Hello,

We sell floor-care products online and want a robot that vacuums and mops, with a dock that charges it, empties its dust, refills its water, and washes and dries its mop cloth. Our buyers have mixed floors and little patience for daily chores. We plan 200,000 sets a year.

The robot must pass under furniture with 110 mm clearance and be no more than 400 mm across. It should cross 18 mm door sills, keep rugs of 4 mm pile dry, and clean for 90 minutes on a charge. Dried stains matter: we want the cloth to scrub, pressed down with 6 N for the whole run.

The dock may take 480 mm of width, 560 mm of depth and 480 mm of height. It should hold 2.5 litres of clean water and 2.2 litres of dirty water, and take five full loads of dust before anyone touches it. It runs on 230 V and draws at most 1,100 W. We sell in several countries, so the mains lead must unplug at a standard appliance coupler. IEC 60335 applies.

Each set travels by courier as one parcel with no side over 600 mm, and may weigh 15 kg unpacked. It must survive a 0.8 m drop in its carton. Returns eat our margin, so customers must be able to change wearing parts with a screwdriver at most.

The shop price is about €900, so the set should leave the factory for €250 or less.

The maker is a contract manufacturer of household appliances. It has stamping, die casting, turning, extrusion, die cutting, thermoforming, plastic and rubber moulding, plating, sewing and board assembly, with the usual suppliers of motors, batteries, pumps and sensors.

Regards,
Product management

The designer's answer:

**What the house and the parcel ask**

The hard cases are a sill, the dock's ramp, a cloth pressed down while the robot drives, and a parcel dropped with a heavy mains motor inside. At 200,000 sets a year, moulds pay for themselves, so most pieces are moulded.

**A robot that turns on the spot**

1. *Round body, axle across the middle.* Two driven wheels and a front caster let it turn without sweeping outside its outline. It is 353 mm across.

2. *A lidar tower.* A camera alone would keep the roof at 80 mm, but it needs light under beds. The tower brings the height to 96.5 mm, which the 110 mm limit allows. Its cap slides back 2 mm and trips a switch if it catches under furniture.

3. *Wheel drive.* The €250 target decides for brushed motors and moulded gears. Three stages give 50/12 × 44/12 × 40/11 = 55.6:1. The motor's 4,500 rpm becomes 81 rpm, or 0.30 m/s on 70 mm tyres.
   - Rated thrust is 2 × 0.25 N m / 0.035 m = 14 N.
   - The steepest lane rises 0.158, which asks about 5 N of a 3.3 kg robot.
   - A spring of about 19 N, 25 mm above the pivot, presses each wheel down through the 52.7 mm arm with about 9 N.
   - The axle runs in a 16 mm long sintered bush.

4. *Sills.* The front 120° of the bumper strip slopes under at 50° from 20.5 mm above the floor, so an 18 mm edge lifts the nose. The wheels drop about 26 mm to keep their grip.

**Scrubbing without wetting the rug**

5. *One shaken plate instead of two spinning discs.* Behind the wheels, the mop starts about 51 mm from the axle. Even in a 400 mm body, two discs behind that line could be only 132 mm each and would wipe 264 mm. One cloth wipes 302 mm in our smaller body. An eccentric shakes its middle strip by 3 mm at 3,000 rpm.

6. *Pressing and lifting.* Two springs press with 3 N each. A cam lifts the plate 5 mm. At the top the springs give 9.3 N and the plate with its wet cloth weighs less than 5 N. With a 3 mm throw that needs at most 0.043 N m, and the gearmotor gives 0.1.

**Emptying through the robot's own mouth**

7. *Suction through the roller opening.* The dock's port lies under the roller, so the robot needs no second dust outlet. A sprung door in the bin's end lets air sweep the floor of the bin. Its 4.9 N spring on a 9 mm arm holds a 22.5 × 16 mm opening shut to about 6 kPa, just above the robot fan's 5.5 kPa. The spring's tolerance can use up that margin, so it has to be worked out, and a stiffer spring chosen if need be.

8. *Roller.* A 62/12 × 26/15 = 9:1 reduction turns 11,700 rpm into 1,300 rpm. The rated 0.06 N m gives 3.2 N at the fins. The module floats on a hinge, so it rides over edges.

**Washing a cloth 302 mm wide**

9. *A short brush on a carriage.* A brush as long as the cloth is wide needs three times the torque at the same pressure. A 100 mm brush travels 260 mm sideways instead.
   - The travel motor's 0.2 N m on a 7 mm pinion radius gives 29 N, against roughly 6 N of cloth drag.
   - The wash motor's 0.05 N m gives 5.6 N at the bristles.
   - Both motors and the guide rods sit behind a dam, out of the trough.

10. *No pump in the dirty water.* Hair would jam one. An air pump evacuates the dirty container instead. The lift of 0.4 m needs 3.9 kPa, and the pump gives 15. With a blocked drain, 15 kPa would put some 400 N on the container's lid, so a valve in its collar lets air in at 6 kPa, which still lifts the water. The clean container has the same valve, as both come from one mould.

11. *Back in to wash, nose in to charge.* One position for everything would save a turn, but the cloth would dry over the wet trough. Nose in, it lies over warm-air slots in the ramp.

**Mains, leads and hoses**

12. *Coupler.* 1,100 W is 4.8 A. The small two-pin C8 inlet carries 2.5 A and a C14 brings an earth that this double-insulated dock doesn't use. A C18 carries 10 A without an earth, so it fits. Separate relays feed the 1,000 W vacuum motor and the 60 W heater, and the control must never run both.

13. *Routing.* The mains lead inside has a drip loop. Robot looms have slack at the wheel arms and mop. At the containers, hoses push onto barbed nipples.

**A parcel, not a pallet**

14. *Loose ramp.* It hangs on two pegs. Without it the dock is 389 mm deep, measured over the air duct's tongues, and the robot packs on edge behind it with its side brush off. The ramp stands on edge in front of the tower, over the base. With the robot's wheels sprung out by 26 mm, the bare load is 422 × 511 × 420 mm.

15. *Held against drops.* The 1.3 kg vacuum motor sits between two EPDM cushions. The robot's bumper and upper shell are PC-ABS for knocks.

**Making**

- Large dock and robot parts: moulded ABS or PC-ABS, 3 mm walls in the dock and mostly 2 mm in the robot, with draft. The liner, frame, housing, side panels and rear cover are V0 grade.
- Wheel arms, hubs and gear cases: moulded PA6-GF30, for stiffness.
- Motor casing and dryer duct: moulded PA6-GF30 V0, as they surround a mains motor and a heater.
- Gears: moulded acetal and PA6. Carriage and rack: acetal, which slides well.
- Tyres and roller fins: TPE moulded over their hubs and core.
- Rubber gaskets: compression-moulded silicone and EPDM. Foam gasket, hook tape and cloth: die cut.
- Roller core, riser, cloth rail and bead: cut from extrusions.
- Charging plates: stamped phosphor bronze, nickel plated. Axles: cold headed.
- Bought: motors, fan, lidar, battery, pumps, valves, sensors, heater, power supply, filter and bag.

**Assembly and service**

- Robot: build the wheel, roller and mop modules aside. Fit sensors, caster, lift, wheels and mop to the chassis, then fan, board and lidar. Plug every lead into the board before the shell goes on. Add the roller module, bumper, shell, bin and covers, then battery, bottom cover, side brush and tank.
- Dock: fit ducts, rack and carriage to the base; then liner, side panels, frame and housing; then dust box, rear cover, ramp and containers.
- Customer: the roller guard opens on two finger latches, the wash brush under a clip, and the cloth peels off its hook tape and slides out sideways. The side brush has one screw, the battery cover six.

**Check against the brief**

Five changes asked for below aren't yet in the model that follows: robot weight, tyres, battery plug, wash carriage and lid hinges. All hold up its release.

- Robot 96.5 of 110 mm high, body 353 of 400 mm across: met. The soft side brush reaches 39 mm past the body, which makes 392 mm.
- Dock 422 × 504 × 420 mm, of 480 × 560 × 480: met.
- Sill of 18 mm: to be tested. To climb it, a wheel pressed down with 9 N needs about 0.28 N m, more than its rated 0.25, so the motor's short-time torque and the tyre's grip must be worked out first.
- Rug of 4 mm: the cloth lifts 5 mm above the wheels' footing; sinking into pile is to be tested.
- 90 minutes: 75 Wh allows 50 W on average, so the 45 W fan must run below full power. To be tested.
- Scrubbing dried stains: to be tested.
- Cloth force of 6 N: **missed**. The springs give 6 N, but the robot is too light to hold it down. I estimate 5.4 N with a full tank and 3.4 N with an empty one at rest, and about 4.0 and 2.4 N while driving. Softer wheel springs would help, but would cost grip on the ramp. So a steel weight over the axle must bear the tail down. Half of it reaches the cloth, so the 3.6 N missing when driving with an empty tank take at least 0.7 kg; room for that has to be made among roller motor, bin and lidar, and thrust and grip have to be tested as the robot backs up the ramp, where its tail drags.
- Clean water about 2.8 litres against 2.5, dirty about 2.5 against 2.2: met.
- Five dust loads: the bag holds 2.1 litres and the bin about 0.33, so six: met.
- 230 V, 1,100 W: not shown yet. Even if heater and vacuum motor never run together, the motor leaves 100 W for the power supply; the supply's draw while charging and the motor's tolerance have to be added up.
- Standard coupler: met. IEC 60335: to be tested, above all the dryer's temperature and the motor casing, which is V0 because it surrounds a mains motor.
- Set at about 13 of 15 kg: met, with almost 2 kg left for the steel weight. Parcel size: the bare load leaves 89 of 600 mm for carton and padding on the longest side. Neither is drawn, and the thickness that the drop asks is still to be calculated. Drop: to be tested.
- Wearing parts with a screwdriver at most: met for brushes, roller, cloth, filter and bag. Open for the battery: the only plug drawn on its lead is on the board, under the shell, so the pack needs one in its well. **Missed** for the tyres: they are moulded on hubs that are pressed on their axles, so a worn one means a new wheel module under the shell. The tyre must become a separate ring, and the wheel well must leave room to change it from below; its fitting and its hold in turns have to be tested.
- €250: not costed; parts, moulds and assembly must be priced before release. Brushed motors, moulded gears, one pinion used three times and the short wash brush serve it.

Other weak spots: the wash brush misses strips of at least 10 and 14 mm at the cloth's ends; a narrower carriage with a longer travel must reach them. A blocked drain still puts 6 kPa, some 160 N, on the dirty container's lid, which has to be tested. Open container lids are delicate: the hinge horns that stop them must become stronger. Several moulds still have steep shut-offs to resolve before steel is cut.

design.py (build123d, millimetres) builds the pieces and their assembly, and ends with product, the parts list, where each made piece names the folder of its shop programs. Part 1 of 5:

FILE: design.py
"""Robot vacuum and mop with its emptying, washing and filling dock."""

import functools
from math import acos, atan2, copysign, cos, degrees, hypot, pi, radians, sin, tan

from build123d import *


DRAFT, DEEP_DRAFT = 1, 0.6
SHUT_OFF = 4  # lean of a window's edges, where a mould's halves shut on each other
SEAM = 0.3
# Thread-forming screws: pilot, clearance hole, boss and counterbore for each size
SCREWS = {2.2: (1.7, 2.5, 4.8, 5), 2.9: (2.3, 3.3, 6.2, 6.8), 3.5: (2.8, 3.9, 7.2, 8)}
SMALL, MEDIUM, LARGE = SCREWS
PIN, PIN_SEAT = 2, 1.98  # knurled pins, and the holes that grip them
RUN = 0.2  # running clearance in moulded eyes
SIDES = (-1, 1)

# ---- Dock: x from its centre line, y from the front of its tower, z from the floor
WALL, THIN = 3, 2.5
HALF, BACK, TIP, TOP = 211, 270, -234, 420
FRONT_R, BACK_R = 26, 30
SLOPE, TIP_HEIGHT, KERB = 0.1, 1.5, 5
RAMP_END, RAMP_HALF, RAMP_TIP_HALF, APRON_END = -74, 204, 148, -160
RIB_PITCH = 5.4
BRIDGE_HALF, CASTER_WAY = 20, 15  # the bridge between the air slots; its shoulders lift the backing robot's cloth onto the hump
BASE_FOOT, FLOOR, BASE_TOP, WEDGE_END = 1, 12, 36, 164
TROUGH_HALF, TROUGH_FRONT = 161, 22
LANE_IN, LANE_MOUTH, LANE_OUT, LANE_Z = 109, 137, 131.2, 22.1
# The robot backs in, its mop lifted, to have its cloth washed and its tank filled, and drives in nose first to be charged, emptied and dried.
WASHING_AXLE, CHARGING_AXLE = -8, -19.5
LEDGE = [(-32, 26.6), (-14, 40.2), (74, 40.2)]  # it carries the robot's nose over the trough
CASTER_TRACK, STRAINER_PEGS, DAM = (-14, 14, 22.6, 47.2), [(s * 55, 35) for s in SIDES], 26  # the caster rolls on until the ledges take over
PORT, CASTER_BRIDGE = (-88, 94, -41, 7), (0, -22.5)
SEAL_TOP = [(-60, 23.1), (30, 29)]  # it leans as the charging robot's roller guard does
GUIDE_ROLLERS, GUIDE_R = [(s * 87, -80, 19.4) for s in SIDES], 3.5
AIR_INLET, AIR_OUTLET, AIR_WAY, AIR_WAY_TOP = (-182, 142), (-117, 182.5), (32, 68), 12
RAMP_PEGS = [(s * 170, -84) for s in SIDES]
REAR_FEET = [(s * 140, 258) for s in SIDES]
DRAIN, HOSE_SLOT = (0, 35), (-112, -62, 254, 264)
RISER, RISER_D, RISER_TOP, BAG_PORT, BAG_FACE = (178, 140), 28, 358, 376, 158
BAG_SENSOR, BOX_RIB, TROUGH_SENSOR = (170, 50), 10.3, (-100, 19)
BAY_FRONT, BAY_HALF, BAY_CORNER, BAY_BACK, CEILING, BAY_SKIRT = 76, 150, 122, 200, 138, 53
LINER_FEET, LINER_FOOT_Z = [(s * 190, 112) for s in SIDES], 46
PANEL_SCREWS, FRAME_FEET, FOOT_Z = [(197, 176), (197, 198)], [(s * 180, 214) for s in SIDES], 24
WAIST, BROW, DECK, SHELF, BAND = 143, 210, 294, 393, 385
RISE_FROM, RISE_TO, REAR_SEAM = 118, 207, 236
LAMP_Z = 237
TANKS = (-148, -18)
TANK_FLOOR, TANK_NECK, TANK_RIM, TANK_DRAFT = 246, 398, 412, 1.3
TANK_HALF, TANK_FRONT, TANK_BACK = 53, 12, 220
LID_HALF, LID_FRONT, LID_BACK, LID_R = 57.5, 9, 256, 22
LID_HINGE, LATCH_HINGE, BAIL_PIVOT = (260, 414), (6.4, 417), (112, 406)
BAIL_FRONT, BAIL_HALF = -4.2, 11
BAIL_LUGS, BAIL_REST = (24, 28, 32), 404
PORT_X, PORT_Y = 14, 238
# Barb and bore of the nipples for hoses of 6 x 4 and 8 x 5.5, which they stretch by a fifth
SMALL_NIPPLE, LARGE_NIPPLE = (4.8, 2.4), (6.6, 4)
PORTS = {(TANKS[0] - PORT_X, PORT_Y): SMALL_NIPPLE, (TANKS[0] + PORT_X, PORT_Y): LARGE_NIPPLE, (TANKS[1] - PORT_X, PORT_Y): SMALL_NIPPLE}  # suction, drain, clean water
DIP_AT, DIP_Z, DIP_BEND = (TANKS[1] - PORT_X, PORT_Y), 411, 20  # an elbow turns the dip tube under the clean tank's lid
FLOAT_AT, SPILL_Y = (30, 196), (60, 85)
SUCTION_VALVE = (-36, PORT_Y)  # in the container's collar, on the suction side of its splash rib
DUST = (43, 204.8, 6.2, 262)
DUST_FLOOR, DUST_BACK, DUST_RIM = 288, 222, 414
VACUUM, VACUUM_Z, CASING_D, CASING_Z = (100, 130), 147, 123, 153
WELL_POSTS, DUST_POST, DUST_SCREWS = [(x, 100) for x in TANKS], (172, 88), [(70, 40), (70, 200)]
FRAME_Y = 226
COVER_SCREWS = [(s * 178, 24) for s in SIDES] + [(s * 187, 113) for s in SIDES] + [(-188, 234), (175, 275), (0, 374)] + [(s * 194, 374) for s in SIDES]
COVER_SEAT, RECESS_Y = 245, 254
CORD_PLATE, CORD_SCREWS = (-60, 156, 273, 369), [(0, 335), (120, 305)]
INLET, INLET_Y = (-48, 303), 246
ROD_D, ROD_Y, ROD_Z, ROD_SCREW_X = 6, (176, 246), 21, 167
CARRIAGE = (100, 153, 50, 252)
CARRIAGE_Z, CARRIAGE_TRAVEL = 26.5, 260
WASH_AXIS, WASH_LENGTH, WASH_MOTOR_LENGTH = (132, 60, 26), 106, 30
HOOD, MOTOR_RIBS = (170, 206), (178, 199)  # the hood passes behind the parked robot's mop
WASH_TILT = degrees(atan2(SLOPE, 1))
TRAVEL_MOTOR, TRAVEL_TEETH = (126, 219), 14  # module 1
RACK_Z, RACK_FACE, RACK_SCREWS = 17, 5, [(x, 235) for x in (-130, 0, 130)]
CLIP_ARMS, CLIP_CATCH = [(110, 55), (145, 55)], 21
HOOD_SCREWS, MAGNET_AT = [(112, 190), (146, 190)], (126, 210)
PLATE_SCREW, JET = (106, 44), (106, 31)
NOZZLE_TIP, NOZZLE_Z, NOZZLE_SCREWS, BEACON_Z = 160, 62, [(s * 20, 63) for s in SIDES], 106
SHELF_R, SHELF_Z, CONTACT_ANGLE, CONTACT_Z, CONTACT_R = 188, 89, 39, 73, 223
CONTACT_STROKE = 15
COLUMN_SCREWS, LEAD_HOLE = [(105, 176), (123, 191)], (138, 83)
BLOWER, DRYER_SCREWS = (-74, 117), [(-138, 176), (-60, 186)]
BLOWER_SCREWS = [(BLOWER[0] + s * 30, BLOWER[1] + s * 30) for s in SIDES]
HEATER = (BLOWER[0] - 30, BLOWER[0] + 1, BLOWER[1] + 43, BLOWER[1] + 54)
DOCK_BOARD, DOCK_BOARD_SIZE = (-105, 205), (110, 70)
DOCK_BOARD_HOLES = [(a * 50, b * 30) for a in SIDES for b in SIDES]
DOCK_SOCKETS = {"air pump": (-38, 29), "water pump": (-26, 29), "valve": (-14, 29), "trough": (-30, -29), "bag": (-18, -29), "carriage": (0, 29), "contacts": (15, 29), "travel sensors": (32, 29),
                "supply": (49, 12), "beacon": (49, -3), "lamp": (49, -16), "blower": (-49, 12), "floats": (-49, -8)}
SUPPLY, PUMPS, VALVE = (85, 212), [(-130, 135), (-40, 135)], (45, 135)
SUPPLY_EAR, PUMP_EAR, VALVE_EAR, SEAT_Y = 66, 21, 20, 238

# ---- Robot: from its centre on the floor; it faces -y, and +x is its left
ROBOT_AT = (-560, -30, 0)
SKIN = 2
ROOT = 1.1  # radius in the chassis' inside corners
BUMPER_R, BODY_R, CHASSIS_R, FRONT_WALL_R = 176.5, 173.5, 171, 164
BELLY, PAN, PAN_TOP, ROOF, ROOF_TOP, CROWN, HEIGHT = 10, 19, 21.2, 73.5, 75.5, 80, 96.5
BUMPER_END, BUMPER_TRAVEL, STRIP_Z = 9, 3, 18.8
STRIP_FOOT, STRIP_SEAT, STRIP_INNER, SKIRT_RUN_OUT = 13, 17.3, 167.4, 22
SILL, SILL_SLOPE, SILL_ARC, PAN_CHAMFER = 20.5, 50, 60, 1.2  # the strip slopes down from this height, so far round to each side, and lifts the nose onto a sill
BUMPER_PEG, BUMPER_FLOAT, BUMPER_YAW = (160, -26), 2.2, 0.5  # it floats so far to each side, and swings so many degrees
COVER_WALL = 3.2  # the covers ahead of the axle are the thick ones, which keeps the nose down with a full tank
STRIP_SCREWS = [(s * CHASSIS_R * sin(radians(a)), -CHASSIS_R * cos(radians(a))) for a in (14, 28, 56, 85) for s in SIDES]
SPRING_X, SPRING_SEATS, SPRING_Z, FLAG_X = 70, (-154, -137), 24.4, 62
PLATE_Z, PLATE_SIZE, PLATE_HOLES = 41, (22, 10, 9), [(s * 6.5, 5.6) for s in SIDES]  # charging plates: height, face and leg, screws
BELLY_SCREWS = [(-79, -109), (79, -109), (-8, -55), (-147.5, 39), (147.5, 39), (74, 36)]
TOP_SCREWS, SHELL_SCREWS, SHELL_SEAT = [(s * x, y) for x, y in ((100, -116), (80, -53)) for s in SIDES], [(s * 76, 126) for s in SIDES], 66
CLIFFS = [(155, -90 + s * 19) for s in SIDES] + [(157, -90 + s * 62.5) for s in SIDES] + [(164.5, -90 + s * 106) for s in SIDES]
CARPET, CASTER, CASTER_TRAIL, CASTER_R = (-26, -153), (0, -133), 9, 11
SIDE_BRUSH, SIDE_EARS, SIDE_SEAT = (-115, -91), (5, 125, 275), 29
BATTERY, BATTERY_ROOF = (-67, 67, -102, -64), BELLY + COVER_WALL + 40.5
MAIN_BOARD_Z, MAIN_BOARD_HOLES = 58.5, [(s * x, y) for x, y in ((82, -94), (34, -135)) for s in SIDES]
MAIN_SOCKETS = {"fan": (-50, -81), "battery": (49, -81), "right wheel": (-68, -70.5), "left wheel": (68, -70.5), "right dock": (-82.5, -70.5), "left dock": (82.5, -70.5),
                "lift sensor": (-65, -78), "tank": (-75, -78), "right drop": (-84.5, -78), "roller": (61, -78), "lift": (68.5, -78), "pump": (76, -78), "left drop": (84.5, -78),
                "shaker": (-37, -91), "lidar": (-27, -91), "side brush": (-86, -105), "speaker": (86, -105), "right cliffs": (-85.5, -117), "left cliffs": (85.5, -117),
                "wall": (-74, -127), "carpet": (-45, -142.5), "camera": (-19, -142.5), "charge": (46, -137)}
KEYS = [(x, -119 + x * x / 240) for x in (-20, 0, 20)]
CAMERA_SCREWS, CAMERA_SEAT = [(s * 12, -149) for s in SIDES], 44
LIDAR, LIDAR_Z, LIDAR_SCREWS = (0, -46.5), 60, [(s * x, y) for x, y in ((38, -57), (22, -77)) for s in SIDES]
CAP_R, CAP_ANGLES, CAP_TRAVEL = 35.9, (-90, 30, 150), 2
CAP_POSTS = [(LIDAR[0] + CAP_R * cos(radians(a)), LIDAR[1] + CAP_R * sin(radians(a))) for a in CAP_ANGLES]
CAP_SPRING_Y, CAP_SPRING_Z, CAP_SENSOR = -107, 70.3, (-14, -91)
HOMING_SENSOR, DOCK_SENSORS, TANK_SENSOR = (0, -144), [(166.5, 90 - s * 43.5) for s in SIDES], (-32, 133.3)
COVER_PEGS, PEG_ROOM = [(s * x, y) for x, y in ((45, -145), (148, -25)) for s in SIDES], 3.8  # the front pair locates the top cover, the far pair has room
FLAP_SEAM, FLAP_HINGE, FLAP_ARM_X, FLAP_ARM = -43, (-49.6, 76.2), 65, 14
FLAP_PIN, FLAP_HEEL, FLAP_SLOT = 20, 17, (-7, 14)  # length over an arm's trunnions; its heel and its slot, from the hinge
WHEEL_R, WHEEL_X, TYRE_WIDTH, LUGS = 35, 121, 17, 18
# Module, pinion and wheel of each stage, from the motor on: 55.6 to 1 at the wheels, 9 to 1 at the roller
WHEEL_STAGES, ROLLER_STAGES, SHIFT = [(0.5, 12, 50), (0.6, 12, 44), (0.8, 11, 40)], [(0.5, 12, 62), (0.8, 15, 26)], 0.35
WHEEL_SHAFTS = [sum(m * (a + b) / 2 for m, a, b in WHEEL_STAGES[:k]) for k in range(4)]
ROLLER_SHAFTS = [sum(m * (a + b) / 2 for m, a, b in ROLLER_STAGES[:k]) for k in range(3)]
ARM, ARM_X, ARM_DEPTH, ARM_DIP, LUG = WHEEL_SHAFTS[-1], 131, 14, 5.5, 25
# The faces that bound each gear's teeth
FIRST_GEAR_Z, SECOND_GEAR_Z, ROLLER_CLUSTER_Z, AXLE_GEAR_Z = (2.3, 5.2, 9.1), (5.6, 8.8, ARM_DEPTH - 0.15), (11.2, 8, 2.3), (9.4, ARM_DEPTH - 0.3)
# Each gear is gated so far from its axis, and its case has a groove of this width and depth for the vestige
FIRST_GATE, SECOND_GATE, ROLLER_GATE, AXLE_GATE, GROOVE_WIDTH, GROOVE_DEPTH = 3.6, 2.7, 3.7, 13.6, 2, 0.6
PIVOT = (-ARM * cos(radians(ARM_DIP)), WHEEL_R + ARM * sin(radians(ARM_DIP)))
ARM_SCREWS, ARM_R = [(-9.8, 0), (ARM + 20.3, 0)], (15, 19.5)
FENDER_SCREWS, FENDER_EAR, SPRING_POST = [(103, -73), (114, 46.5), (131, 46.5)], 3, (139, 22.5)
SPRING_PIN, SPRING_PIN_Y, SPRING_NECK, SPRING_FRONT = 3, SPRING_POST[1] + 2, 1.8, -51  # the wheel spring hooks over a pin on the housing and a neck on the arm
DROP_SWITCH, DROP_SWITCH_Z, DROP_STROKE = (145.2, -34), 62.7, 1.4  # its face and plunger, which the arm reaches in its last 2 mm of drop
MOTOR_D, MOTOR_LENGTH, MOTOR_HOLES = 24.4, 31, 8.5  # 370 frame
ROLLER, ROLLER_X, ROLLER_R, FINS = (-12, 18.5), (-89, 80), 18.5, 6
FLOAT_PIVOT, FLOAT_ARMS, FLANGE = (33.5, 14.6), (-70, 60), (13.6, 15.6)
FLOAT_TABS, FLOAT_TAB_Z, FLOAT_CEILING = (-58, 58), 14.9, 25.5  # the roller lies on the floor, free to sink 1.6 and to rise 4.8
ROLLER_BEARING = (12, 8, 3.5)  # MR128
CASE_X, CASE_DEPTH, CASE_FEET = 86, 13, [(79, -38), (79, 14.5)]
CASE_SCREWS = [(ROLLER[0] + s * 20.5, 23.5) for s in SIDES] + [(ROLLER[0], ROLLER[1] + ROLLER_SHAFTS[2] + 10)]
THROAT, THROAT_TOP = (-35, 35, -2, 8), 44
GUARD, GUARD_Z, GUARD_TOP, GUARD_RAMP = (-106, 103.5, -42, 27), 3.2, 11.5, 35
GUARD_LATCHES, LATCH_ARM, LATCH_BARB, GUARD_HOOKS, HOOK_Y = (-59, 50), 19, 0.7, (-76, 70), -38.5
BIN, BIN_NOSE, BIN_TOE, BIN_FLOOR, BIN_STEP, BIN_RIM = (-70, 94, 15, 74), (-45, 45, -7), 32, 25.5, 51, 72.5
BELLOWS_LIP = BIN_STEP + 0.55
BIN_PLAY, BIN_CATCH_Y, BIN_BARB, BIN_LEAF = 0.8, 31, 0.6, (1.8, 30)  # a barb on each end of the bin snaps under a leaf in the shell's roof
FILTER, FILTER_DEPTH, FILTER_SEAL, DUCT_FACE = (-63, 84, 29.5, 70.5), 11, 1.2, BIN[3] + 1.3  # the window in the bin's long side
DOOR, DOOR_HINGE, DOOR_ARM = (35, 61.5), (88.5, 58), 9  # air door in the bin's end, for emptying
FAN, FAN_Z, FAN_EARS = (-104, 84), 38, (80, 290)
MOP_Z, MOP_FRONT, MOP_LIFT, STRIP, STRIP_POSTS = 4, 51, 5, (-86.5, 86.5, 80, 113.5), [(s * 60, 97) for s in SIDES]
SHAKER, THROW, SHAKER_Z = (0, 102), 1.5, 17
STRIP_POST_TOP, STRIP_WASHER = 13.15, (8, 2.7, 0.8)  # the strip hangs on two wide washers, DIN 9021
MOP_POSTS, YOKE_Z, CAM_Z, CAM_R = [(s * 50, 123) for s in SIDES], 44, 32.5, 5.3
MOP_SINK = 1  # the mop can sink so far below the wheels, so that its springs press it on the floor
CAM_THROW, LIFT_FLAG_Z = (MOP_LIFT + MOP_SINK) / 2, 38.5
LIFT_CLAMP = [(20, MOP_POSTS[0][1] + s * 10) for s in SIDES]
DRIP, DRIP_Z, DRIP_WAY = (26, 71), 10, (104, 71)
RAIL, RAIL_HALF, BEAD_HALF, BEAD_STOP = (55.5, 63, 3, 8), 141, 140, (-144, 58)  # it holds the bead on the cloth's leading edge, which slides in up to a screw
CLOTH_SEAMS, STITCH = [(84, 78), (84, 95), (84, 112), (98, 124), (42, 139)], 7  # half length and place of each; a punched hole stands for each stitch
TAPE_ANGLES, TAPE_NOTCH = (55, 125), (153, 10)
TANK_Y, TANK_X, REFILL_Z = 137, 100, 26
TANK_OUTLET, TANK_VENT, TANK_RELIEF, PROBE_WALL = (63, 28), (-74, 68.4), (12, 35), 129
VENT_SLOT, VENT_PATCH = (25, 3.6), (30, 8)  # it lets the air out as fast as the dock fills the tank
METER, METER_EAR, SPEAKER = (100, 104), 16, (109, -93)


# ---- Sketches and features. A sketch lies square to its axis: (x, y) along z, (x, z) along y, (y, z) along x.
def outline(*corners):
    """A polygon; a third number rounds that corner."""
    points, runs = [Vector(*c[:2]) for c in corners], []
    for k, corner in enumerate(corners):
        here = points[k]
        if len(corner) > 2 and corner[2] > 0:
            a, b = (points[k - 1] - here).normalized(), (points[(k + 1) % len(points)] - here).normalized()
            half, r = acos(a.dot(b)) / 2, corner[2]
            runs.append((here + a * (r / tan(half)), here + (a + b).normalized() * (r / sin(half) - r), here + b * (r / tan(half))))
        else:
            runs.append((here,))
    edges = []
    for run, following in zip(runs, runs[1:] + runs[:1]):
        if len(run) == 3:
            edges.append(Edge.make_three_point_arc(*run))
        if (following[0] - run[-1]).length > 1e-6:
            edges.append(Edge.make_line(run[-1], following[0]))
    return Face(Wire(edges))


def rect(u0, u1, v0, v1, r=0, grow=0):
    (u0, u1), (v0, v1), r = sorted((u0, u1)), sorted((v0, v1)), max(r + grow, 0) if r else 0
    return outline((u0 - grow, v0 - grow, r), (u1 + grow, v0 - grow, r), (u1 + grow, v1 + grow, r), (u0 - grow, v1 + grow, r))


def around(at, width, height, r=0):
    return rect(at[0] - width / 2, at[0] + width / 2, at[1] - height / 2, at[1] + height / 2, r)


def symmetric(*corners):
    """An outline from its right half."""
    return outline(*corners, *[(-c[0], *c[1:]) for c in reversed(corners)])


def disc(d, at=(0, 0)):
    return Face(Wire.make_circle(d / 2, Plane((at[0], at[1], 0))))


def discs(d, places):
    return [disc(d, at) for at in places]


def polar(r, angle, centre=(0, 0)):
    return centre[0] + r * cos(radians(angle)), centre[1] + r * sin(radians(angle))


def sector(r0, r1, a0, a1):
    """Part of a ring, between two angles from the first axis."""
    inner, outer = ([polar(r, a) for a in (a0, (a0 + a1) / 2, a1)] for r in (r0, r1))
    return Face(Wire([Edge.make_three_point_arc(*inner), Edge.make_line(inner[2], outer[2]), Edge.make_three_point_arc(*outer[::-1]), Edge.make_line(outer[0], inner[0])]))


def link(a, ra, b, rb):
    """Two circles and their common tangents."""
    way = degrees(atan2(b[1] - a[1], b[0] - a[0]))
    spread = degrees(acos((ra - rb) / hypot(b[0] - a[0], b[1] - a[1])))
    first, second = [polar(ra, way + t, a) for t in (spread, 180, -spread)], [polar(rb, way + t, b) for t in (-spread, 0, spread)]
    return Face(Wire([Edge.make_three_point_arc(*first), Edge.make_line(first[2], second[0]), Edge.make_three_point_arc(*second), Edge.make_line(second[2], first[0])]))


def flatted(d, across):
    """A motor shaft's section."""
    return (disc(d) - rect(across - d / 2, d, -d, d)).face()


def gear(module, teeth, shift=0):
    """Involute teeth at 20 degrees with a backlash of 0.2 module; a tooth lies on the first axis."""
    pitch = module * teeth / 2
    base, tip, root = pitch * cos(radians(20)), pitch + module * (0.95 + shift), pitch - module * (1.25 - shift)
    involute = lambda r: tan(acos(min(base / r, 1))) - acos(min(base / r, 1))
    half = lambda r: degrees(module * (pi / 2 + 2 * shift * tan(radians(20)) - 0.1) / (2 * pitch) + involute(pitch) - involute(r))
    start, step, edges = root if root > base - 0.1 else base, 360 / teeth, []
    for k in range(teeth):
        rising, falling = ([polar(r, k * step + s * half(r)) for r in (start, (start + tip) / 2, tip)] for s in SIDES)
        feet = [polar(root, k * step + a) for a in (-half(start), half(start), step - half(start))]
        edges += [Edge.make_three_point_arc(*rising), Edge.make_line(rising[2], falling[2]), Edge.make_three_point_arc(*falling[::-1]), Edge.make_line(feet[1], feet[2])]
        if start > root:
            edges += [Edge.make_line(feet[0], rising[0]), Edge.make_line(falling[0], feet[1])]
    return Face(Wire(edges))


def plane(along, at=0):
    return {"x": Plane.YZ.offset(at), "y": Plane.XZ.offset(-at), "z": Plane.XY.offset(at)}[along]


def prism(sketch, start, end, draft=0, along="z"):
    """The sketch extruded from start to end, narrowing on the way by the draft."""
    way = Vector(*(float(along == axis) for axis in "xyz")) * (end - start)
    face = plane(along, start) * sketch.face()
    solid = Solid.extrude(face, way)
    if draft:
        walls = [f for f in solid.faces() if abs(f.normal_at().dot(way.normalized())) < 0.01]
        solid = solid.draft(walls, Plane(face.center(), z_dir=way), draft)
    return solid


def pad(sketches, start, end, draft=0, along="z", mode=Mode.ADD):
    add([prism(s, start, end, draft, along) for s in (sketches if isinstance(sketches, list) else [sketches])], mode=mode)


def pocket(sketches, start, end, draft=0, along="z"):
    pad(sketches, start, end, draft, along, Mode.SUBTRACT)


def cut(*tools):
    add(list(tools), mode=Mode.SUBTRACT)


def turned(*corners, at=(0, 0), along="z"):
    """A profile of (radius, height) revolved about the axis through at."""
    solid = Solid.revolve(Plane.XZ * outline(*corners), 360, Axis.Z)
    return {"z": Pos(*at, 0), "y": Pos(at[0], 0, at[1]) * Rot(-90, 0, 0), "x": Pos(0, *at) * Rot(0, 90, 0)}[along] * solid


def slab(profile):
    """A side profile (y, z) carried right across the product."""
    return prism(profile, -300, 300, along="x")


def bosses(places, root, tip, screw, along="z", depth=None):
    """Screw bosses, cored from the tip down to the wall."""
    pilot, _, boss, _ = SCREWS[screw]
    way = 1 if tip > root else -1
    pad(discs(boss, places), tip, root - way * 0.5, -DEEP_DRAFT, along)
    pocket(discs(pilot, places), tip, tip - way * depth if depth else root, 0.5 * ((depth or abs(tip - root)) > 5), along)


def towers(places, far, floor, tip, screw):
    """Tall screw posts, hollow from the far side of the floor that they stand on."""
    shoulder = tip - 12
    add([rooted(prism(post, shoulder, far, -DRAFT), floor, floor - far) for post in discs(11, places)])
    pocket(discs(7, places), shoulder - 2, far - 0.1, -DRAFT)
    bosses(places, shoulder, tip, screw)


def counterbores(places, face, seat, screw, along="z", floor=2):
    """Wells for screw heads, sunk from a face; their inner end bears on the other piece at seat."""
    _, clear, _, head = SCREWS[screw]
    way = 1 if seat > face else -1
    pad(discs(head + 3.4, places), seat, face + way * 0.5, -DRAFT, along)
    pocket(discs(head, places), seat - way * floor, face - way * 20, -DRAFT, along)
    pocket(discs(clear, places), seat, face, 0, along)


def clearance(places, start, end, screw, along="z"):
    pocket(discs(SCREWS[screw][1], places), start, end, 0, along)


def nipple(size, at, root, tip):
    """An upright hose nipple with a barb and a lead-in."""
    r, way = size[0] / 2, copysign(1, tip - root)
    return turned((0, root), (r - 0.1, root), (r - 0.2, tip - way * 3.6), (r, tip - way * 3.3), (r - 0.5, tip), (0, tip), at=at)


def joined(first, *others):
    return first.fuse(*others).clean()


def inside_corners(piece, *levels, longer=0):
    """The edges at which two faces meet in a sharp inside corner: at these heights only, if any are given."""
    level = lambda edge: not levels or any(abs((edge @ 0.2).Z - z) + abs((edge @ 0.8).Z - z) < 0.001 for z in levels)
    normals = {}
    for face in piece.faces():
        for edge in face.edges():
            if edge.length > longer and level(edge):
                normals.setdefault(edge, []).append(face.normal_at(edge @ 0.5))
    return [edge for edge, pair in normals.items() if pair[-1].cross(pair[0]).dot(edge % 0.5) > sin(radians(50))]


def blended(solid, wall):
    """The solid with its inside corners rounded with half the wall."""
    return solid.fillet(wall / 2, inside_corners(solid))


def rooted(solid, z, wall):
    """A rib or post with the fillets on which it stands on a floor at this height."""
    floor = prism(rect(-300, 300, -300, 300), z, z - copysign(5, solid.center().Z - z))
    return (blended(joined(solid, floor), wall) - floor).solid()


# ---- Dock: base and ramp
def lane(y):
    """Height of the slope that the robot climbs."""
    return TIP_HEIGHT + SLOPE * (y - TIP)


def track(y):
    """Height of the wheels' lanes: they steepen on the ramp, and run level on the base."""
    if y > RAMP_END:
        return LANE_Z
    return lane(y) + KERB * max(y - APRON_END, 0) / (RAMP_END - APRON_END)


def under_slope(lift):
    return slab(outline((TIP - 60, -60), (BACK + 60, -60), (BACK + 60, lane(BACK + 60) + lift), (TIP - 60, lane(TIP - 60) + lift)))


@functools.cache
def base_body(inset=0):
    side, low = HALF - inset, BASE_FOOT - bool(inset)
    wedge = symmetric((RAMP_HALF + 1.5 - inset, RAMP_END + inset), (side - 0.5, BAY_FRONT - 0.5 - inset), (side - 3.7, BAY_FRONT - 0.5 - inset), (side - 3.7, WEDGE_END - inset))
    body = prism(wedge, low, BASE_TOP - inset, DEEP_DRAFT) & under_slope(KERB - inset)
    body -= prism(rect(-TROUGH_HALF, TROUGH_HALF, TROUGH_FRONT, BACK, 4, inset), BASE_TOP + 1, FLOOR - inset, DRAFT)
    body -= prism(rect(-LANE_IN - 1 - inset, LANE_IN + 1 + inset, RAMP_END - 5, 30), BASE_TOP, 10, 3) - under_slope(-inset)  # bed of the roller guard
    stop = WHEEL_R + 0.2 + inset
    hollow = slab(outline((RAMP_END - 9, LANE_Z - inset), (WASHING_AXLE + stop, LANE_Z - inset, stop), (WASHING_AXLE + stop, 70), (RAMP_END - 9, 70)))
    for s in SIDES:
        lane_plan = [(LANE_IN - 2 - inset, RAMP_END - 5), (LANE_MOUTH + inset, RAMP_END - 5), (LANE_OUT + inset, WASHING_AXLE - 12), (LANE_OUT + inset, 30), (LANE_IN - 2 - inset, 30)]
        body -= prism(outline(*[(s * x, y) for x, y in lane_plan]), BASE_TOP, 10, 3) & hollow
    plinth = symmetric((side, BAY_FRONT + inset), (side, BACK - inset, BACK_R - inset))
    return joined(body.solid(), prism(plinth, low, FLOOR - inset, DRAFT))


@functools.cache
def base_shell():
    shell = (base_body() - base_body(WALL)).solid()
    return shell.fillet(WALL / 2, [e for e in inside_corners(shell, longer=20) if e.length > 60 or e.center().Y > BAY_FRONT + 10])  # all but the short corners round the lanes


def base_room():
    """The room under the base, with its rounded corners."""
    return (base_body(WALL) - base_shell()).solid()


def air_ways(grow=0):
    """Where the drying air passes from the base into the ramp."""
    return [prism(rect(s * AIR_WAY[0], s * AIR_WAY[1], RAMP_END - 5, RAMP_END + 5, 0, grow), AIR_WAY_TOP + grow, -1, -SHUT_OFF) for s in SIDES]


def make_base():
    with BuildPart() as base:
        add(base_shell())
        # stiffening ribs, open in the middle for the drain hose
        pad([rect(a, b, y - 1, y + 1) for y in (70, 115, 170, 205) for a, b in ((-163, -16), (12, 163))], FLOOR - 2, BASE_FOOT, DEEP_DRAFT)
        pad([rect(x - 1, x + 1, 24, 240 - 34 * (x < 0)) for x in (-150, -105, -60, 60, 105, 150)], FLOOR - 2, BASE_FOOT, DEEP_DRAFT)
        add(rooted(prism(rect(-TROUGH_HALF - 1, TROUGH_HALF + 1, WEDGE_END - THIN, WEDGE_END), FLOOR - 1, DAM, DRAFT), FLOOR, THIN))  # dam
        pad(discs(3, STRAINER_PEGS), FLOOR - 1, FLOOR + 6, DRAFT)
        pad([around(at, 22, 24, 4) for at in RAMP_PEGS], 3, 5.5)  # ears for the ramp
        pad(discs(5, RAMP_PEGS), 5, 13, DRAFT)
        add([prism(grip_rib(y), s * (LANE_IN + 1), s * (LANE_OUT - 1), along="x") for s in SIDES for y in steps(RAMP_END + 2, -28, RIB_PITCH)])  # the last one chocks the wheel
        foot = [(y, lane(y) + KERB - 2) for y in (LEDGE[-1][0], LEDGE[0][0])]
        add([prism(outline(*LEDGE, *foot), s * (TROUGH_HALF + 0.2), s * (TROUGH_HALF + 0.2 + WALL), along="x") for s in SIDES])
        pad(discs(14, REAR_FEET), FLOOR - 1, 3, DRAFT)
        pocket(discs(9, REAR_FEET), FLOOR, 5.5, DRAFT)
        add(rooted(prism(disc(RISER_D + 5, RISER), BASE_TOP - 1, BASE_TOP + 8, DRAFT), BASE_TOP, WALL))
        pocket(disc(RISER_D + 0.2, RISER), BASE_TOP + 8, BASE_TOP, 0.5)
        add(rooted(prism(disc(20.4, AIR_INLET), BASE_TOP - 1, BASE_TOP + 14, DRAFT), BASE_TOP, WALL))
        pocket(disc(17, AIR_INLET), BASE_TOP - 4, BASE_TOP + 14, 0.5)
        pocket([disc(RISER_D - 6, RISER), rect(*PORT, 6), disc(8.1, DRAIN), rect(*HOSE_SLOT, 4)], 0, BASE_TOP + 1)
        cut(*air_ways())
        bosses(LINER_FEET, BASE_TOP, LINER_FOOT_Z, LARGE, depth=11)
        bosses(FRAME_FEET + [(s * x, y) for x, y in PANEL_SCREWS for s in SIDES], FLOOR, FOOT_Z, LARGE)
        bosses([(s * ROD_SCREW_X, y) for y in ROD_Y for s in SIDES], FLOOR, ROD_Z - ROD_D / 2, MEDIUM, depth=7.8)
        bosses(RACK_SCREWS, FLOOR, RACK_Z, SMALL, depth=6)
    return base.part


def steps(first, last, pitch):
    return [first + k * pitch for k in range(int((last - first) / pitch) + 1)]


def grip_rib(y):
    return outline((y, track(y) - 0.4), (y + 3, track(y + 3) - 0.4), (y + 2.4, track(y + 2.4) + 0.8), (y + 0.6, track(y + 0.6) + 0.8))


def ramp_plan(inset=0):
    front = TIP + (19 if inset else 0)
    flank = RAMP_TIP_HALF + (front - TIP) * 0.68 - inset * 1.2
    notch = [(25 + inset, front, 0 if inset else 12), (25 + inset, TIP + 33 + inset, 11 if inset else 20)]
    return symmetric(*notch[::-1], (flank, front, 3), (RAMP_HALF - 1 - inset, -153 + inset / 3, 90 - inset), (RAMP_HALF - inset, RAMP_END - SEAM - inset))


@functools.cache
def ramp_body(inset=0):
    end, foot = RAMP_END + 1, (RAMP_END + 1, -9)
    down = lambda *points: [(y, z - inset) for y, z in points]
    hump = outline((-135, -9), foot, *down((end, lane(end) + 0.6), (-108 + inset / 2, 17), (-114 + inset / 2, 11), (-135, 11)))
    shoulder = outline((APRON_END, -9), foot, *down((end, lane(end) + KERB), (APRON_END, lane(APRON_END) - 0.1)))
    cheek = outline((-131, -9), foot, *down((end, 21.2), (-86, 20.9), (-102, 18.6), (-131, 10.5)))
    body = under_slope(-inset) - [prism(rect(-134 - inset, -108, 5, 30), s * (BRIDGE_HALF - inset), s * (88 + inset), along="x") for s in SIDES]
    bridge = outline((-135, -9), (-108 + inset / 2, -9), *down((-108 + inset / 2, 17), (-135, lane(-135))))
    body = joined(body, prism(hump, -97, 97, along="x"), prism(bridge, inset - BRIDGE_HALF, BRIDGE_HALF - inset, along="x"), *[prism(shoulder, s * (96 + inset), s * 220, along="x") for s in SIDES],
                  *[prism(cheek, s * (79 + inset), s * (96 + inset), along="x") for s in SIDES])
    way = outline((-135, 40), *down((-135, lane(-135)), (-120, lane(-120)), (-84, 17.9)), (-84, 40))
    body -= prism(way, -CASTER_WAY - inset, CASTER_WAY + inset, along="x")
    return (body & prism(ramp_plan(inset), -bool(inset), 30, DRAFT)).solid()


def ear_ways():
    """Where the base's ears enter the ramp."""
    return [prism(around((x, RAMP_END), 23, 8), 5.7, -1, -SHUT_OFF) for x, _ in RAMP_PEGS]


def make_ramp():
    with BuildPart() as ramp:
        add(ramp_body())
        cut(ramp_body(WALL))
        tread = prism(ramp_plan(), 0, 30, DRAFT) - prism(rect(-90, 90, TIP - 1, 0), -1, 31)
        wide = [slab(grip_rib(y)) for y in steps(TIP + 3, APRON_END - 3, RIB_PITCH)]
        add([solid for rib in wide for solid in (rib & tread).solids()])
        add([prism(grip_rib(y), s * 97, s * 145, along="x") for s in SIDES for y in steps(APRON_END + 2, RAMP_END - 4, RIB_PITCH)])
        add([turned((2.5, 7.5), (4.6, 7.5), (4.2, lane(APRON_END) + 2), (2.9, lane(APRON_END) + 2), at=(s * 120, APRON_END - 3)) for s in SIDES])  # wheel studs
        pocket([rect(s * x, s * (x + 3), -115, -109, 1.4) for s in SIDES for x in steps(22, 77, 6.8)], 0, 30)  # air slots
        pocket(discs(2, [(s * x, -116) for s in SIDES for x in (110, 118, 126)]), 0, 30)  # drain holes between the lanes' ribs
        cut(turned((0, 12), (44, 12), (33, 6.2), (20, 2), (0, 2), at=(0, TIP + 10)))  # lead-in round the notch
        ribs = [prism(rect(s * x - 0.9, s * x + 0.9, -190, RAMP_END - 1), 0, 24, -0.5) for x in (104, 121, 138) for s in SIDES]
        add([(rib & ramp_body(1)).solid() for rib in ribs])
        pad(discs(9, RAMP_PEGS), 5.5, 19, -DEEP_DRAFT)
        pocket(discs(5 + 2 * RUN, RAMP_PEGS), 5.5, 17, DRAFT)
        cut(*ear_ways(), *air_ways())
        for x, y, z in GUIDE_ROLLERS:
            pad(rect(x - 6.6, x + 6.6, y - 5.8, y + 4), z, z - 2.6, DRAFT)
            pad(rect(x - 3.6, x + 3.6, y - 5.8, y + 4), z, z - 5.6, DRAFT)
            for r, half in ((GUIDE_R + 0.5, 1.9), (PIN / 2 + 0.03, 5.1)):  # seats of the roller and of its pin
                pocket(outline((y - r, 30), (y - r, z - r, r - 0.01), (y + r, z - r, r - 0.01), (y + r, 30)), x - half, x + half, 0, "x")
    return ramp.part


def make_guide_roller():
    with BuildPart() as roller:
        add(turned((PIN / 2 + 0.1, -1.6), (GUIDE_R, -1.6, 0.8), (GUIDE_R, 1.6, 0.8), (PIN / 2 + 0.1, 1.6)))
    return roller.part


def make_port_seal():
    x0, x1, y0, y1 = PORT
    lip = slab(outline(*SEAL_TOP, *[(y, lane(y)) for y, _ in SEAL_TOP[::-1]]))
    with BuildPart() as seal:
        add(prism(rect(x0, x1, y0, y1 + 3, 3, 6), 10, 40) & lip)
        add(prism(rect(*PORT, 6, 0.45), 10, 40) & (under_slope(1) - under_slope(-WALL)))
        tongue = outline((-48, y1), (-42, y1 - 17), (44, y1 - 17), (50, y1))
        pocket(rect(*PORT, 6, -2), 10, 40)
        add(prism(tongue, 10, 40) & lip)
    return seal.part


def duct_plan(inset=0):
    x0, x1, y0, y1 = PORT[0] - 5 + inset, 203 - inset, PORT[2] - 5 + inset, PORT[3] + 5 - inset
    inner, end = 165 + inset, RISER[1] + 18 - inset
    return outline((x0, y0, 8 - inset), (x1, y0, 40 - inset), (x1, end, 12 - inset), (inner, end, 12 - inset), (inner, y1, 12 + inset), (x0, y1, 8 - inset))


def make_floor_duct():
    """A tray welded under the base: it leads from the dust port round the trough to the riser."""
    with BuildPart() as duct:
        pad(duct_plan(), BASE_FOOT, BASE_TOP, 0.5)
        pocket(duct_plan(WALL), BASE_FOOT + THIN, BASE_TOP + 1, -0.5)
        fillet(inside_corners(duct), THIN / 2)
        add(base_room(), mode=Mode.INTERSECT)
        x, y = CASTER_BRIDGE  # on these fins the caster crosses the port
        for v in steps(-10.5, 10.5, 7):
            pad(around((x, y + v), 2 * (22 ** 2 - v ** 2) ** 0.5, 2, 0.9), BASE_FOOT + 1, lane(y + v) - 0.4, DEEP_DRAFT)
    return duct.part

def air_duct_plan(inset=0):
    g, front = inset, RAMP_END + WALL
    back, end, (a, b) = PORT[2] - 5.5 - g, AIR_INLET[1] + 16 - g, AIR_WAY
    tongue = lambda s: [(s * x, y) for x, y in ((a + 0.6 + g, front + 0.2 + g), (a + 0.6 + g, -86 - g / 2), (19 + g, -100 - g / 2), (19 + g, -119 + g), (82 - g, -119 + g), (82 - g, -100 - g / 2), (b - 0.6 - g, -86 - g / 2), (b - 0.6 - g, front + 0.2 + g))]
    return outline((-201 + g, front + 0.2 + g, 20 - g), *tongue(-1)[::-1], *tongue(1)[:-1], (b - 0.6 - g, back, 12 - g), (-165 - g, back, 12 + g), (-165 - g, end, 12 - g), (-201 + g, end, 12 - g))


def make_air_duct():
    """A second tray under the base: its two tongues lead the drying air to the slots in the ramp."""
    with BuildPart() as duct:
        pad(air_duct_plan(), BASE_FOOT, BASE_TOP, 0.5)
        pocket(air_duct_plan(2), BASE_FOOT + 2, BASE_TOP + 1, -0.5)
        fillet(inside_corners(duct), 1)
        add(joined(base_room(), ramp_body(WALL + SEAM), *air_ways(-0.2)), mode=Mode.INTERSECT)
    return duct.part


def make_riser():
    with BuildPart() as riser:
        pad(disc(RISER_D), 0, RISER_TOP - BASE_TOP)
        pocket(disc(RISER_D - 3), 0, RISER_TOP)
    return riser.part


def strainer_body(inset=0):
    """Drawn about the drain; the caster's track crosses it."""
    (x0, x1, y0, y1), low = CASTER_TRACK, -bool(inset)
    track_ = prism(rect(x0, x1, y0, y1, 3, -inset), FLOOR + low, BASE_TOP, DRAFT) & under_slope(-inset)
    return joined(prism(rect(-60, 60, -9, 9, 3, -inset), low, 5 - inset, DRAFT), Pos(-DRAIN[0], -DRAIN[1], -FLOOR) * track_.solid())


def make_strainer():
    with BuildPart() as strainer:
        add(strainer_body())
        cut(strainer_body(1.5))
        pocket([around((s * x, 0), 1.5, 11) for s in SIDES for x in steps(18, 50, 4.5)], 3, 6)
        pocket([around((s * x, 0), 4, 20) for s in SIDES for x in steps(20, 50, 14)] + [around((0, CASTER_TRACK[2] - DRAIN[1]), 30, 3.2)], 0, 1.5)  # drains, and room for the trough's fillet
        pocket(discs(3 + 2 * RUN, [(x - DRAIN[0], y - DRAIN[1]) for x, y in STRAINER_PEGS]), 3, 6)
    return strainer.part


# ---- Dock: tower
def bay_plan(grow=0, front=BAY_FRONT):
    edge = HALF - 3.6
    mouth = [(edge, BAY_FRONT - 3), (edge, BAY_FRONT + 1.3 * grow + 1)] if grow else [(edge + 20, front), (edge + 20, BAY_FRONT - 15)]
    return symmetric(*mouth, (BAY_HALF + grow, BAY_CORNER + grow / 2), (BAY_HALF + grow, BAY_BACK + grow))


def hood_line(lift=0):
    """Side view of the brow and the ceiling."""
    return [(3.8, BROW - SEAM + 1.4 * lift), (BAY_FRONT + 3 + 0.4 * lift, CEILING + lift), (BAY_BACK + 2, CEILING + lift)]


def carriage_way():
    return prism(rect(-TROUGH_HALF - 2.5, TROUGH_HALF + 2.5, 0, 300, 0, -0.5), BAY_SKIRT, 0, -SHUT_OFF)


def make_bay_liner():
    roof = CEILING + WALL
    with BuildPart() as liner:
        pad(bay_plan(WALL), BASE_TOP + SEAM, roof, 0.5)
        pocket(bay_plan(front=0), BASE_TOP + SEAM, CEILING, 0.5)
        fillet(inside_corners(liner), WALL / 2)
        brow = symmetric((HALF - 4.5, 4.2, FRONT_R - 4), (HALF - 4.5, BAY_FRONT + 4.5))
        cut(slab(outline((0, CEILING - 0.01), (BAY_FRONT + 3, CEILING - 0.01), (BAY_FRONT + 3, roof + 1), (0, roof + 1))) & prism(rect(-200, 200, 0, 99), 0, 300))
        lip, knee, back = hood_line(WALL)
        add(prism(brow, CEILING - 1, BROW + 9) & slab(outline(*hood_line(), back, (*knee, WALL / 2), lip)))
        cut(carriage_way())
        add([prism(outline((s * 178, 101), (s * 200, 83.5), (s * 200, 119, 3), (s * 178, 119, 3)), LINER_FOOT_Z, LINER_FOOT_Z + WALL) for s in SIDES])
        clearance(LINER_FEET, LINER_FOOT_Z, LINER_FOOT_Z + WALL, LARGE)
        towers(WELL_POSTS, CEILING, roof, TANK_FLOOR - WALL, LARGE)
        towers([DUST_POST], CEILING, roof, DUST_FLOOR - WALL, LARGE)
        add(rooted(prism(disc(80, VACUUM), roof - 1, roof + 12, DRAFT), roof, WALL))
        pocket(disc(75, VACUUM), roof, roof + 12, -0.5)
        pad(rect(*HEATER, 0, 1.4) - rect(*HEATER, 0, 0.15), roof - 1, roof + 2)
        spills = [(x, SPILL_Y[1]) for x in TANKS]  # what is spilt in a well drains into the bay, away from the heater
        add([prism(rect(x - 14, x + 14, y - 10, y + 6) - rect(x - 12, x + 12, y - 11, y + 4), roof - 1, roof + 6, DRAFT) - slab(outline(*hood_line(1), (0, 0))) for x, y in spills])
        bosses(DRYER_SCREWS + BLOWER_SCREWS, roof, roof + 8, MEDIUM, depth=9)
        clearance([(s * x, y) for x, y in COLUMN_SCREWS for s in SIDES], CEILING, roof, MEDIUM)
        pocket([around(at, 16, 4, 1.5) for at in spills] + [rect(-10.5, 10.5, 186, 198, 3)], CEILING, roof)
        cut(*liner_screw_cores())
    return liner.part


def under_liner():
    """The bay, and all that lies below the liner's rim."""
    brow = slab(outline((-60, hood_line(1.5)[0][1]), *hood_line(1.5)[:2], (BAY_FRONT + 3.8, CEILING - 0.5), (-60, CEILING - 0.5)))
    return joined(brow, prism(bay_plan(front=-60), BASE_TOP + SEAM, CEILING, 0.5), prism(rect(-300, 300, -60, 300), -20, BASE_TOP + SEAM), carriage_way(),
                  *[prism(rect(s * 178, s * 200, 70, 119, 3), LINER_FOOT_Z, 0, -SHUT_OFF) for s in SIDES])


def liner_screw_cores():
    holes = discs(3.5, NOZZLE_SCREWS) + discs(8, [(s * LEAD_HOLE[0], LEAD_HOLE[1]) for s in SIDES])
    return [prism(hole, BAY_BACK - 1, BACK, along="y") for hole in holes]


def above_housing(inset=0):
    lean, top = inset * 0.45, TOP + 9
    return slab(outline((-9, DECK - inset), (RISE_FROM + lean, DECK - inset, 18 + inset), (RISE_TO + lean, SHELF - inset, 14 - inset), (BACK + 9, SHELF - inset), (BACK + 9, top), (-9, top)))


@functools.cache
def housing_body(inset=0):
    plan = symmetric((HALF - inset, inset, FRONT_R - inset), (HALF - inset, BACK + 2 - inset, BACK_R - inset))
    body = (prism(plan, WAIST, SHELF + 1, 0.5) - above_housing(inset)).solid()
    rim = [e for e in body.edges() if e.bounding_box().min.Z > DECK - inset - 1 and not (e.geom_type == GeomType.LINE and e.length > 400 and 50 < e.center().Y < 250)]
    return body.fillet(WALL / 2 if inset else 2.4, rim)


def tank_plan(grow=0):
    return rect(-TANK_HALF, TANK_HALF, TANK_FRONT, TANK_BACK, 19, grow)


def wells(grow=0):
    x0, x1, y0, _ = DUST
    x0, x1, y0, y1 = x0 - 0.5 - grow, x1 + 0.5 + grow, y0 - 0.5 - grow, DUST_BACK + grow
    dust = outline((x0, y0, 20.5 + grow), (x1, y0, 20.5 + grow), (x1, y1, 1 + grow), (x0, y1, 1 + grow))
    return [Pos(x, 0, 0) * prism(tank_plan(1 + grow), TANK_NECK, TANK_FLOOR - bool(grow) * WALL, TANK_DRAFT) for x in TANKS] + [prism(dust, DUST_FLOOR - bool(grow) * WALL, TOP, -0.5)]


def below_housing():
    """All that lies under the housing's rim."""
    return slab(outline((-60, BROW), (3.5, BROW), (BAY_FRONT - 2, WAIST, 10), (REAR_SEAM - 1, WAIST), (REAR_SEAM - 1, BAND), (BACK + 60, BAND), (BACK + 60, 0), (-60, 0)))


def lamp_core():
    return prism(around((0, LAMP_Z), 8, 2.2, 1), -60, 5, along="y")


def make_housing():
    """The shelf is closed under the clean tank's vent."""
    with BuildPart() as housing:
        add(housing_body())
        room = housing_body(WALL)
        for well in wells(THIN):  # each hangs from the deck on a fillet
            room -= blended(joined(well, above_housing(WALL)), THIN)
        cut(room, *wells())
        fillet(inside_corners(housing, TANK_FLOOR, DUST_FLOOR - WALL), THIN / 2)
        cut(below_housing(), lamp_core())
        pad(discs(19, PORTS), SHELF - 1, SHELF + 2.5)
        pocket(discs(15, PORTS), SHELF + 3, SHELF)
        add([nipple(size, at, SHELF - 1, SHELF - 13) for at, size in PORTS.items()])
        pocket([disc(size[1], at) for at, size in PORTS.items()], SHELF, SHELF - 14)
        pad([rect(x - 20, x + 20, FRAME_Y + WALL + 0.2, FRAME_Y + WALL + 2.2) for x in (-83, 100)], SHELF - 1, SHELF - 11, DEEP_DRAFT)  # they hold the frame's top edge
        clearance(WELL_POSTS, TANK_FLOOR - WALL, TANK_FLOOR, LARGE)
        pocket(discs(5, [(x, SPILL_Y[0]) for x in TANKS]), TANK_FLOOR - WALL, TANK_FLOOR)  # spill drains
        pad(discs(7, DUST_SCREWS), DUST_FLOOR - 1, DUST_FLOOR - 13, DEEP_DRAFT)
        pocket(discs(SCREWS[LARGE][0], DUST_SCREWS), DUST_FLOOR, DUST_FLOOR - 11.5)
        pocket([disc(50, VACUUM), disc(RISER_D + 1, RISER), disc(SCREWS[LARGE][1], DUST_POST), disc(12, BAG_SENSOR)], DUST_FLOOR - WALL, DUST_FLOOR)
    return housing.part


def make_side_panel_right():
    inner = HALF - 3.2
    with BuildPart() as panel:
        pad(outline((BAY_FRONT, FLOOR + SEAM, 7), (REAR_SEAM - 1, FLOOR + SEAM), (REAR_SEAM - 1, WAIST - SEAM), (BAY_FRONT, WAIST - SEAM)), inner, inner + WALL, 3, "x")
        pad(rect(130, 220, WAIST - 3, WAIST + 6, 2), inner, inner - 1.6, 0, "x")  # tongue behind the housing's wall
        pad(rect(168, 206, FOOT_Z, FOOT_Z + THIN), inner, inner - 16, 0.5, "x")
        pad([rect(y - 1, y + 1, 56, 130) for y in (100, 160, 215)], inner, inner - 5, DRAFT, "x")
        pocket([rect(x - 9, x + 2, y - 2, y + 2, 1.9) for x, y in PANEL_SCREWS], FOOT_Z - 1, FOOT_Z + 4)
    return panel.part


def make_side_panel_left():
    with BuildPart() as panel:
        add(mirror(make_side_panel_right(), Plane.YZ, mode=Mode.PRIVATE))
    return panel.part


def make_frame():
    back = FRAME_Y + WALL
    with BuildPart() as frame:
        pad(symmetric((165, 104, 8), (165, 17), (204, 17, 3), (204, SHELF - 5, 4)), FRAME_Y, back, 0, "y")
        pad([rect(-200, 200, z - 1, z + 1) for z in (107, 262)] + [rect(s * 168 - 1, s * 168 + 1, 34, 106) for s in SIDES], back, back + 4, DRAFT, "y")
        pad([rect(x - 1, x + 1, 268, 372) for x in (-186, -100, 30, 90, 150)] + [rect(-186, 150, 319, 321)], back, back + 3, DRAFT, "y")
        pad([rect(x + u - 1, x + u + 1, z - 9, z + 9) for x, z in PUMPS for u in (-37.1, 23.1)], back, back + 7, DRAFT, "y")  # end stops of the pumps
        pad([rect(x - 8, x + 8, FOOT_Z, FOOT_Z + THIN) for x, _ in FRAME_FEET], FRAME_Y, FRAME_Y - 18, 0.5, "y")
        pocket([rect(x - 2, x + 2, y - 12, y + 2, 1.9) for x, y in FRAME_FEET], FOOT_Z - 1, FOOT_Z + 4)
        pocket([rect(163, 199, 128, 250, 5), rect(-24, 12, 160, 200, 5), rect(-196, -170, 146, 200, 5), rect(110, 150, 150, 172, 5)], FRAME_Y, back, 0, "y")  # exhaust and cable ways
        bosses(COVER_SCREWS, back, COVER_SEAT, LARGE, "y")
        board = [(DOCK_BOARD[0] + u, DOCK_BOARD[1] + v) for u, v in DOCK_BOARD_HOLES]
        ears = [(SUPPLY[0] + s * SUPPLY_EAR, SUPPLY[1]) for s in SIDES] + [(VALVE[0] + s * VALVE_EAR, VALVE[1]) for s in SIDES]
        bosses(board + ears + [(x, z + s * PUMP_EAR) for x, z in PUMPS for s in SIDES], back, SEAT_Y, MEDIUM, "y")
    return frame.part


def saddle_room():
    return prism(symmetric((14, 0), (13.5, 27, 3)), -10, 10, along="x")


def make_pump_clamp():
    """A saddle over one pump; z = 0 is the frame's face."""
    seat = SEAT_Y - FRAME_Y - WALL
    with BuildPart() as clamp:
        pad(symmetric((PUMP_EAR + 5, seat), (PUMP_EAR + 5, seat + 2), (15.8, seat + 2), (15.5, 29, 5)), -10, 10, 0, "x")
        pad(around((0, 0), 20, 60), seat, 30, DRAFT, mode=Mode.INTERSECT)
        cut(saddle_room())
        clearance([(0, s * PUMP_EAR) for s in SIDES], seat, seat + 2, MEDIUM)
    return clamp.part


@functools.cache
def cover_body(inset=0, lean=0):
    over = bool(inset) * 60
    plan = symmetric((HALF - 0.7 - inset + lean, REAR_SEAM - 0.7 - bool(inset)), (HALF - 1.5 - inset - lean, BACK - inset, BACK_R - inset))
    g = inset
    recess = symmetric((185 + g, 252 - g, 14 + g), (185 + g, 366 - g, 5 - g), (230, 366 - g), (230, 381.5 + g))
    plug_way = rect(-166, -28, INLET[1] - 16, INLET[1] + 16, 6, g)
    body = prism(plan, FLOOR + SEAM - over, BAND - SEAM + over) - prism(recess, BACK + 1, RECESS_Y - inset, 2, "y")
    return (body - prism(plug_way, RECESS_Y + 1, INLET_Y - inset, 2, "y")).solid()


def vent_cores():
    holes = [(240.5 + 3.9 * column, z + 2.8 * (column % 2)) for column in range(5) for z in steps(128 + 3 * abs(column - 2), 256 - 3 * abs(column - 2), 5.6)]
    return [prism(disc(3.2, at), 198, 216, along="x") for at in holes]


COVER_TABS = [(130, 258), (-22, 258), (179, 322)]


def make_rear_cover():
    with BuildPart() as cover:
        add(cover_body())
        cut(cover_body(WALL))
        fillet([e for e in inside_corners(cover, longer=90) if e.center().Y > RECESS_Y - 1 and e.center().Z < BAND - 2], WALL / 2)  # round the cord's recess
        wells_ = [prism(disc(12, at), COVER_SEAT, BACK, -DRAFT, "y") & cover_body() for at in COVER_SCREWS]
        add([w.solid() for w in wells_])
        pocket(discs(8, COVER_SCREWS), COVER_SEAT + THIN, BACK + 1, -DRAFT, "y")
        clearance(COVER_SCREWS, COVER_SEAT, BACK, LARGE, "y")
        pad([around(at, 14, 14, 3) for at in COVER_TABS], BACK - 2.2, BACK - 0.2, 0, "y")  # cord tabs
        cut(*cover_tab_cores(), *vent_cores())
        pocket([around(INLET, 28.2, 27.2), disc(7, (0, 24))], COVER_SEAT - 3, BACK, 0, "y")
        pocket(around((-113, 353), 32, 14, 3), RECESS_Y + 1, RECESS_Y - 0.8, 0, "y")
        clearance(CORD_SCREWS, RECESS_Y - WALL, RECESS_Y, MEDIUM, "y")
    return cover.part


def cover_tab_cores():
    windows = [rect(x - 7.5, x + 7.5, 251.9, z + 7.5) for x, z in COVER_TABS[:2]] + [rect(COVER_TABS[2][0] - 7.5, 185.1, COVER_TABS[2][1] - 7.5, COVER_TABS[2][1] + 7.5)]
    ends = BACK - 2.2, RECESS_Y - WALL - 1
    recess = prism(rect(-185.1, 185.1, 251.9, BAND), *ends, -DRAFT, "y")  # its wall keeps its thickness under the tabs
    return [(prism(w, *ends, -SHUT_OFF, "y") & recess).solid() for w in windows]


def spool_plan(grow=0):
    _, x1, z0, z1 = CORD_PLATE
    return rect(-18, x1 - 14, z0 + 14, z1 - 14, 14, grow)


def make_cord_plate():
    x0, x1, z0, z1 = CORD_PLATE
    with BuildPart() as plate:
        pad([rect(*CORD_PLATE, 3), around((x1 + 3, 321), 14, 14, 3), around((x0 - 6, z1 - 6), 18, 11, 3), around((x0 - 6, z0 + 7), 18, 11, 3)], BACK - THIN, BACK, 0, "y")
        pad(spool_plan(), BACK - THIN, RECESS_Y, DRAFT, "y")
        pocket(spool_plan(-2), RECESS_Y, BACK - THIN, 0.5, "y")
        fillet(inside_corners(plate), THIN / 2)
        bosses(CORD_SCREWS, BACK - THIN, RECESS_Y, MEDIUM, "y")
    return plate.part


# ---- Dock: containers. A water container is drawn about its own centre line.
def lid_plan(grow=0):
    return rect(-LID_HALF, LID_HALF, LID_FRONT, LID_BACK, LID_R, grow)


def knuckle(hinge, root_y, z0, z1, r=3):
    """Side view of a hinge lug that reaches from a wall to its pin."""
    y = hinge[0]
    out = y + (r if y > root_y else -r)
    return outline((root_y, z0), (out, z0, 0.8), (out, z1, r - 0.4), (root_y, z1))


def tank_cores(side):
    stud = [prism(disc(d, BAIL_PIVOT), side * (LID_HALF - depth), side * 110, along="x") for d, depth in ((7.1, 1), (SCREWS[SMALL][0], 6.4))]
    over_ledge = prism(rect(LID_FRONT - 7, LID_FRONT + 0.3, BAIL_REST, TANK_RIM), side * (BAIL_LUGS[0] - 2), side * 110, along="x")
    return [prism(disc(PIN_SEAT, LID_HINGE), 0, side * 110, along="x"), joined(*stud), over_ledge]
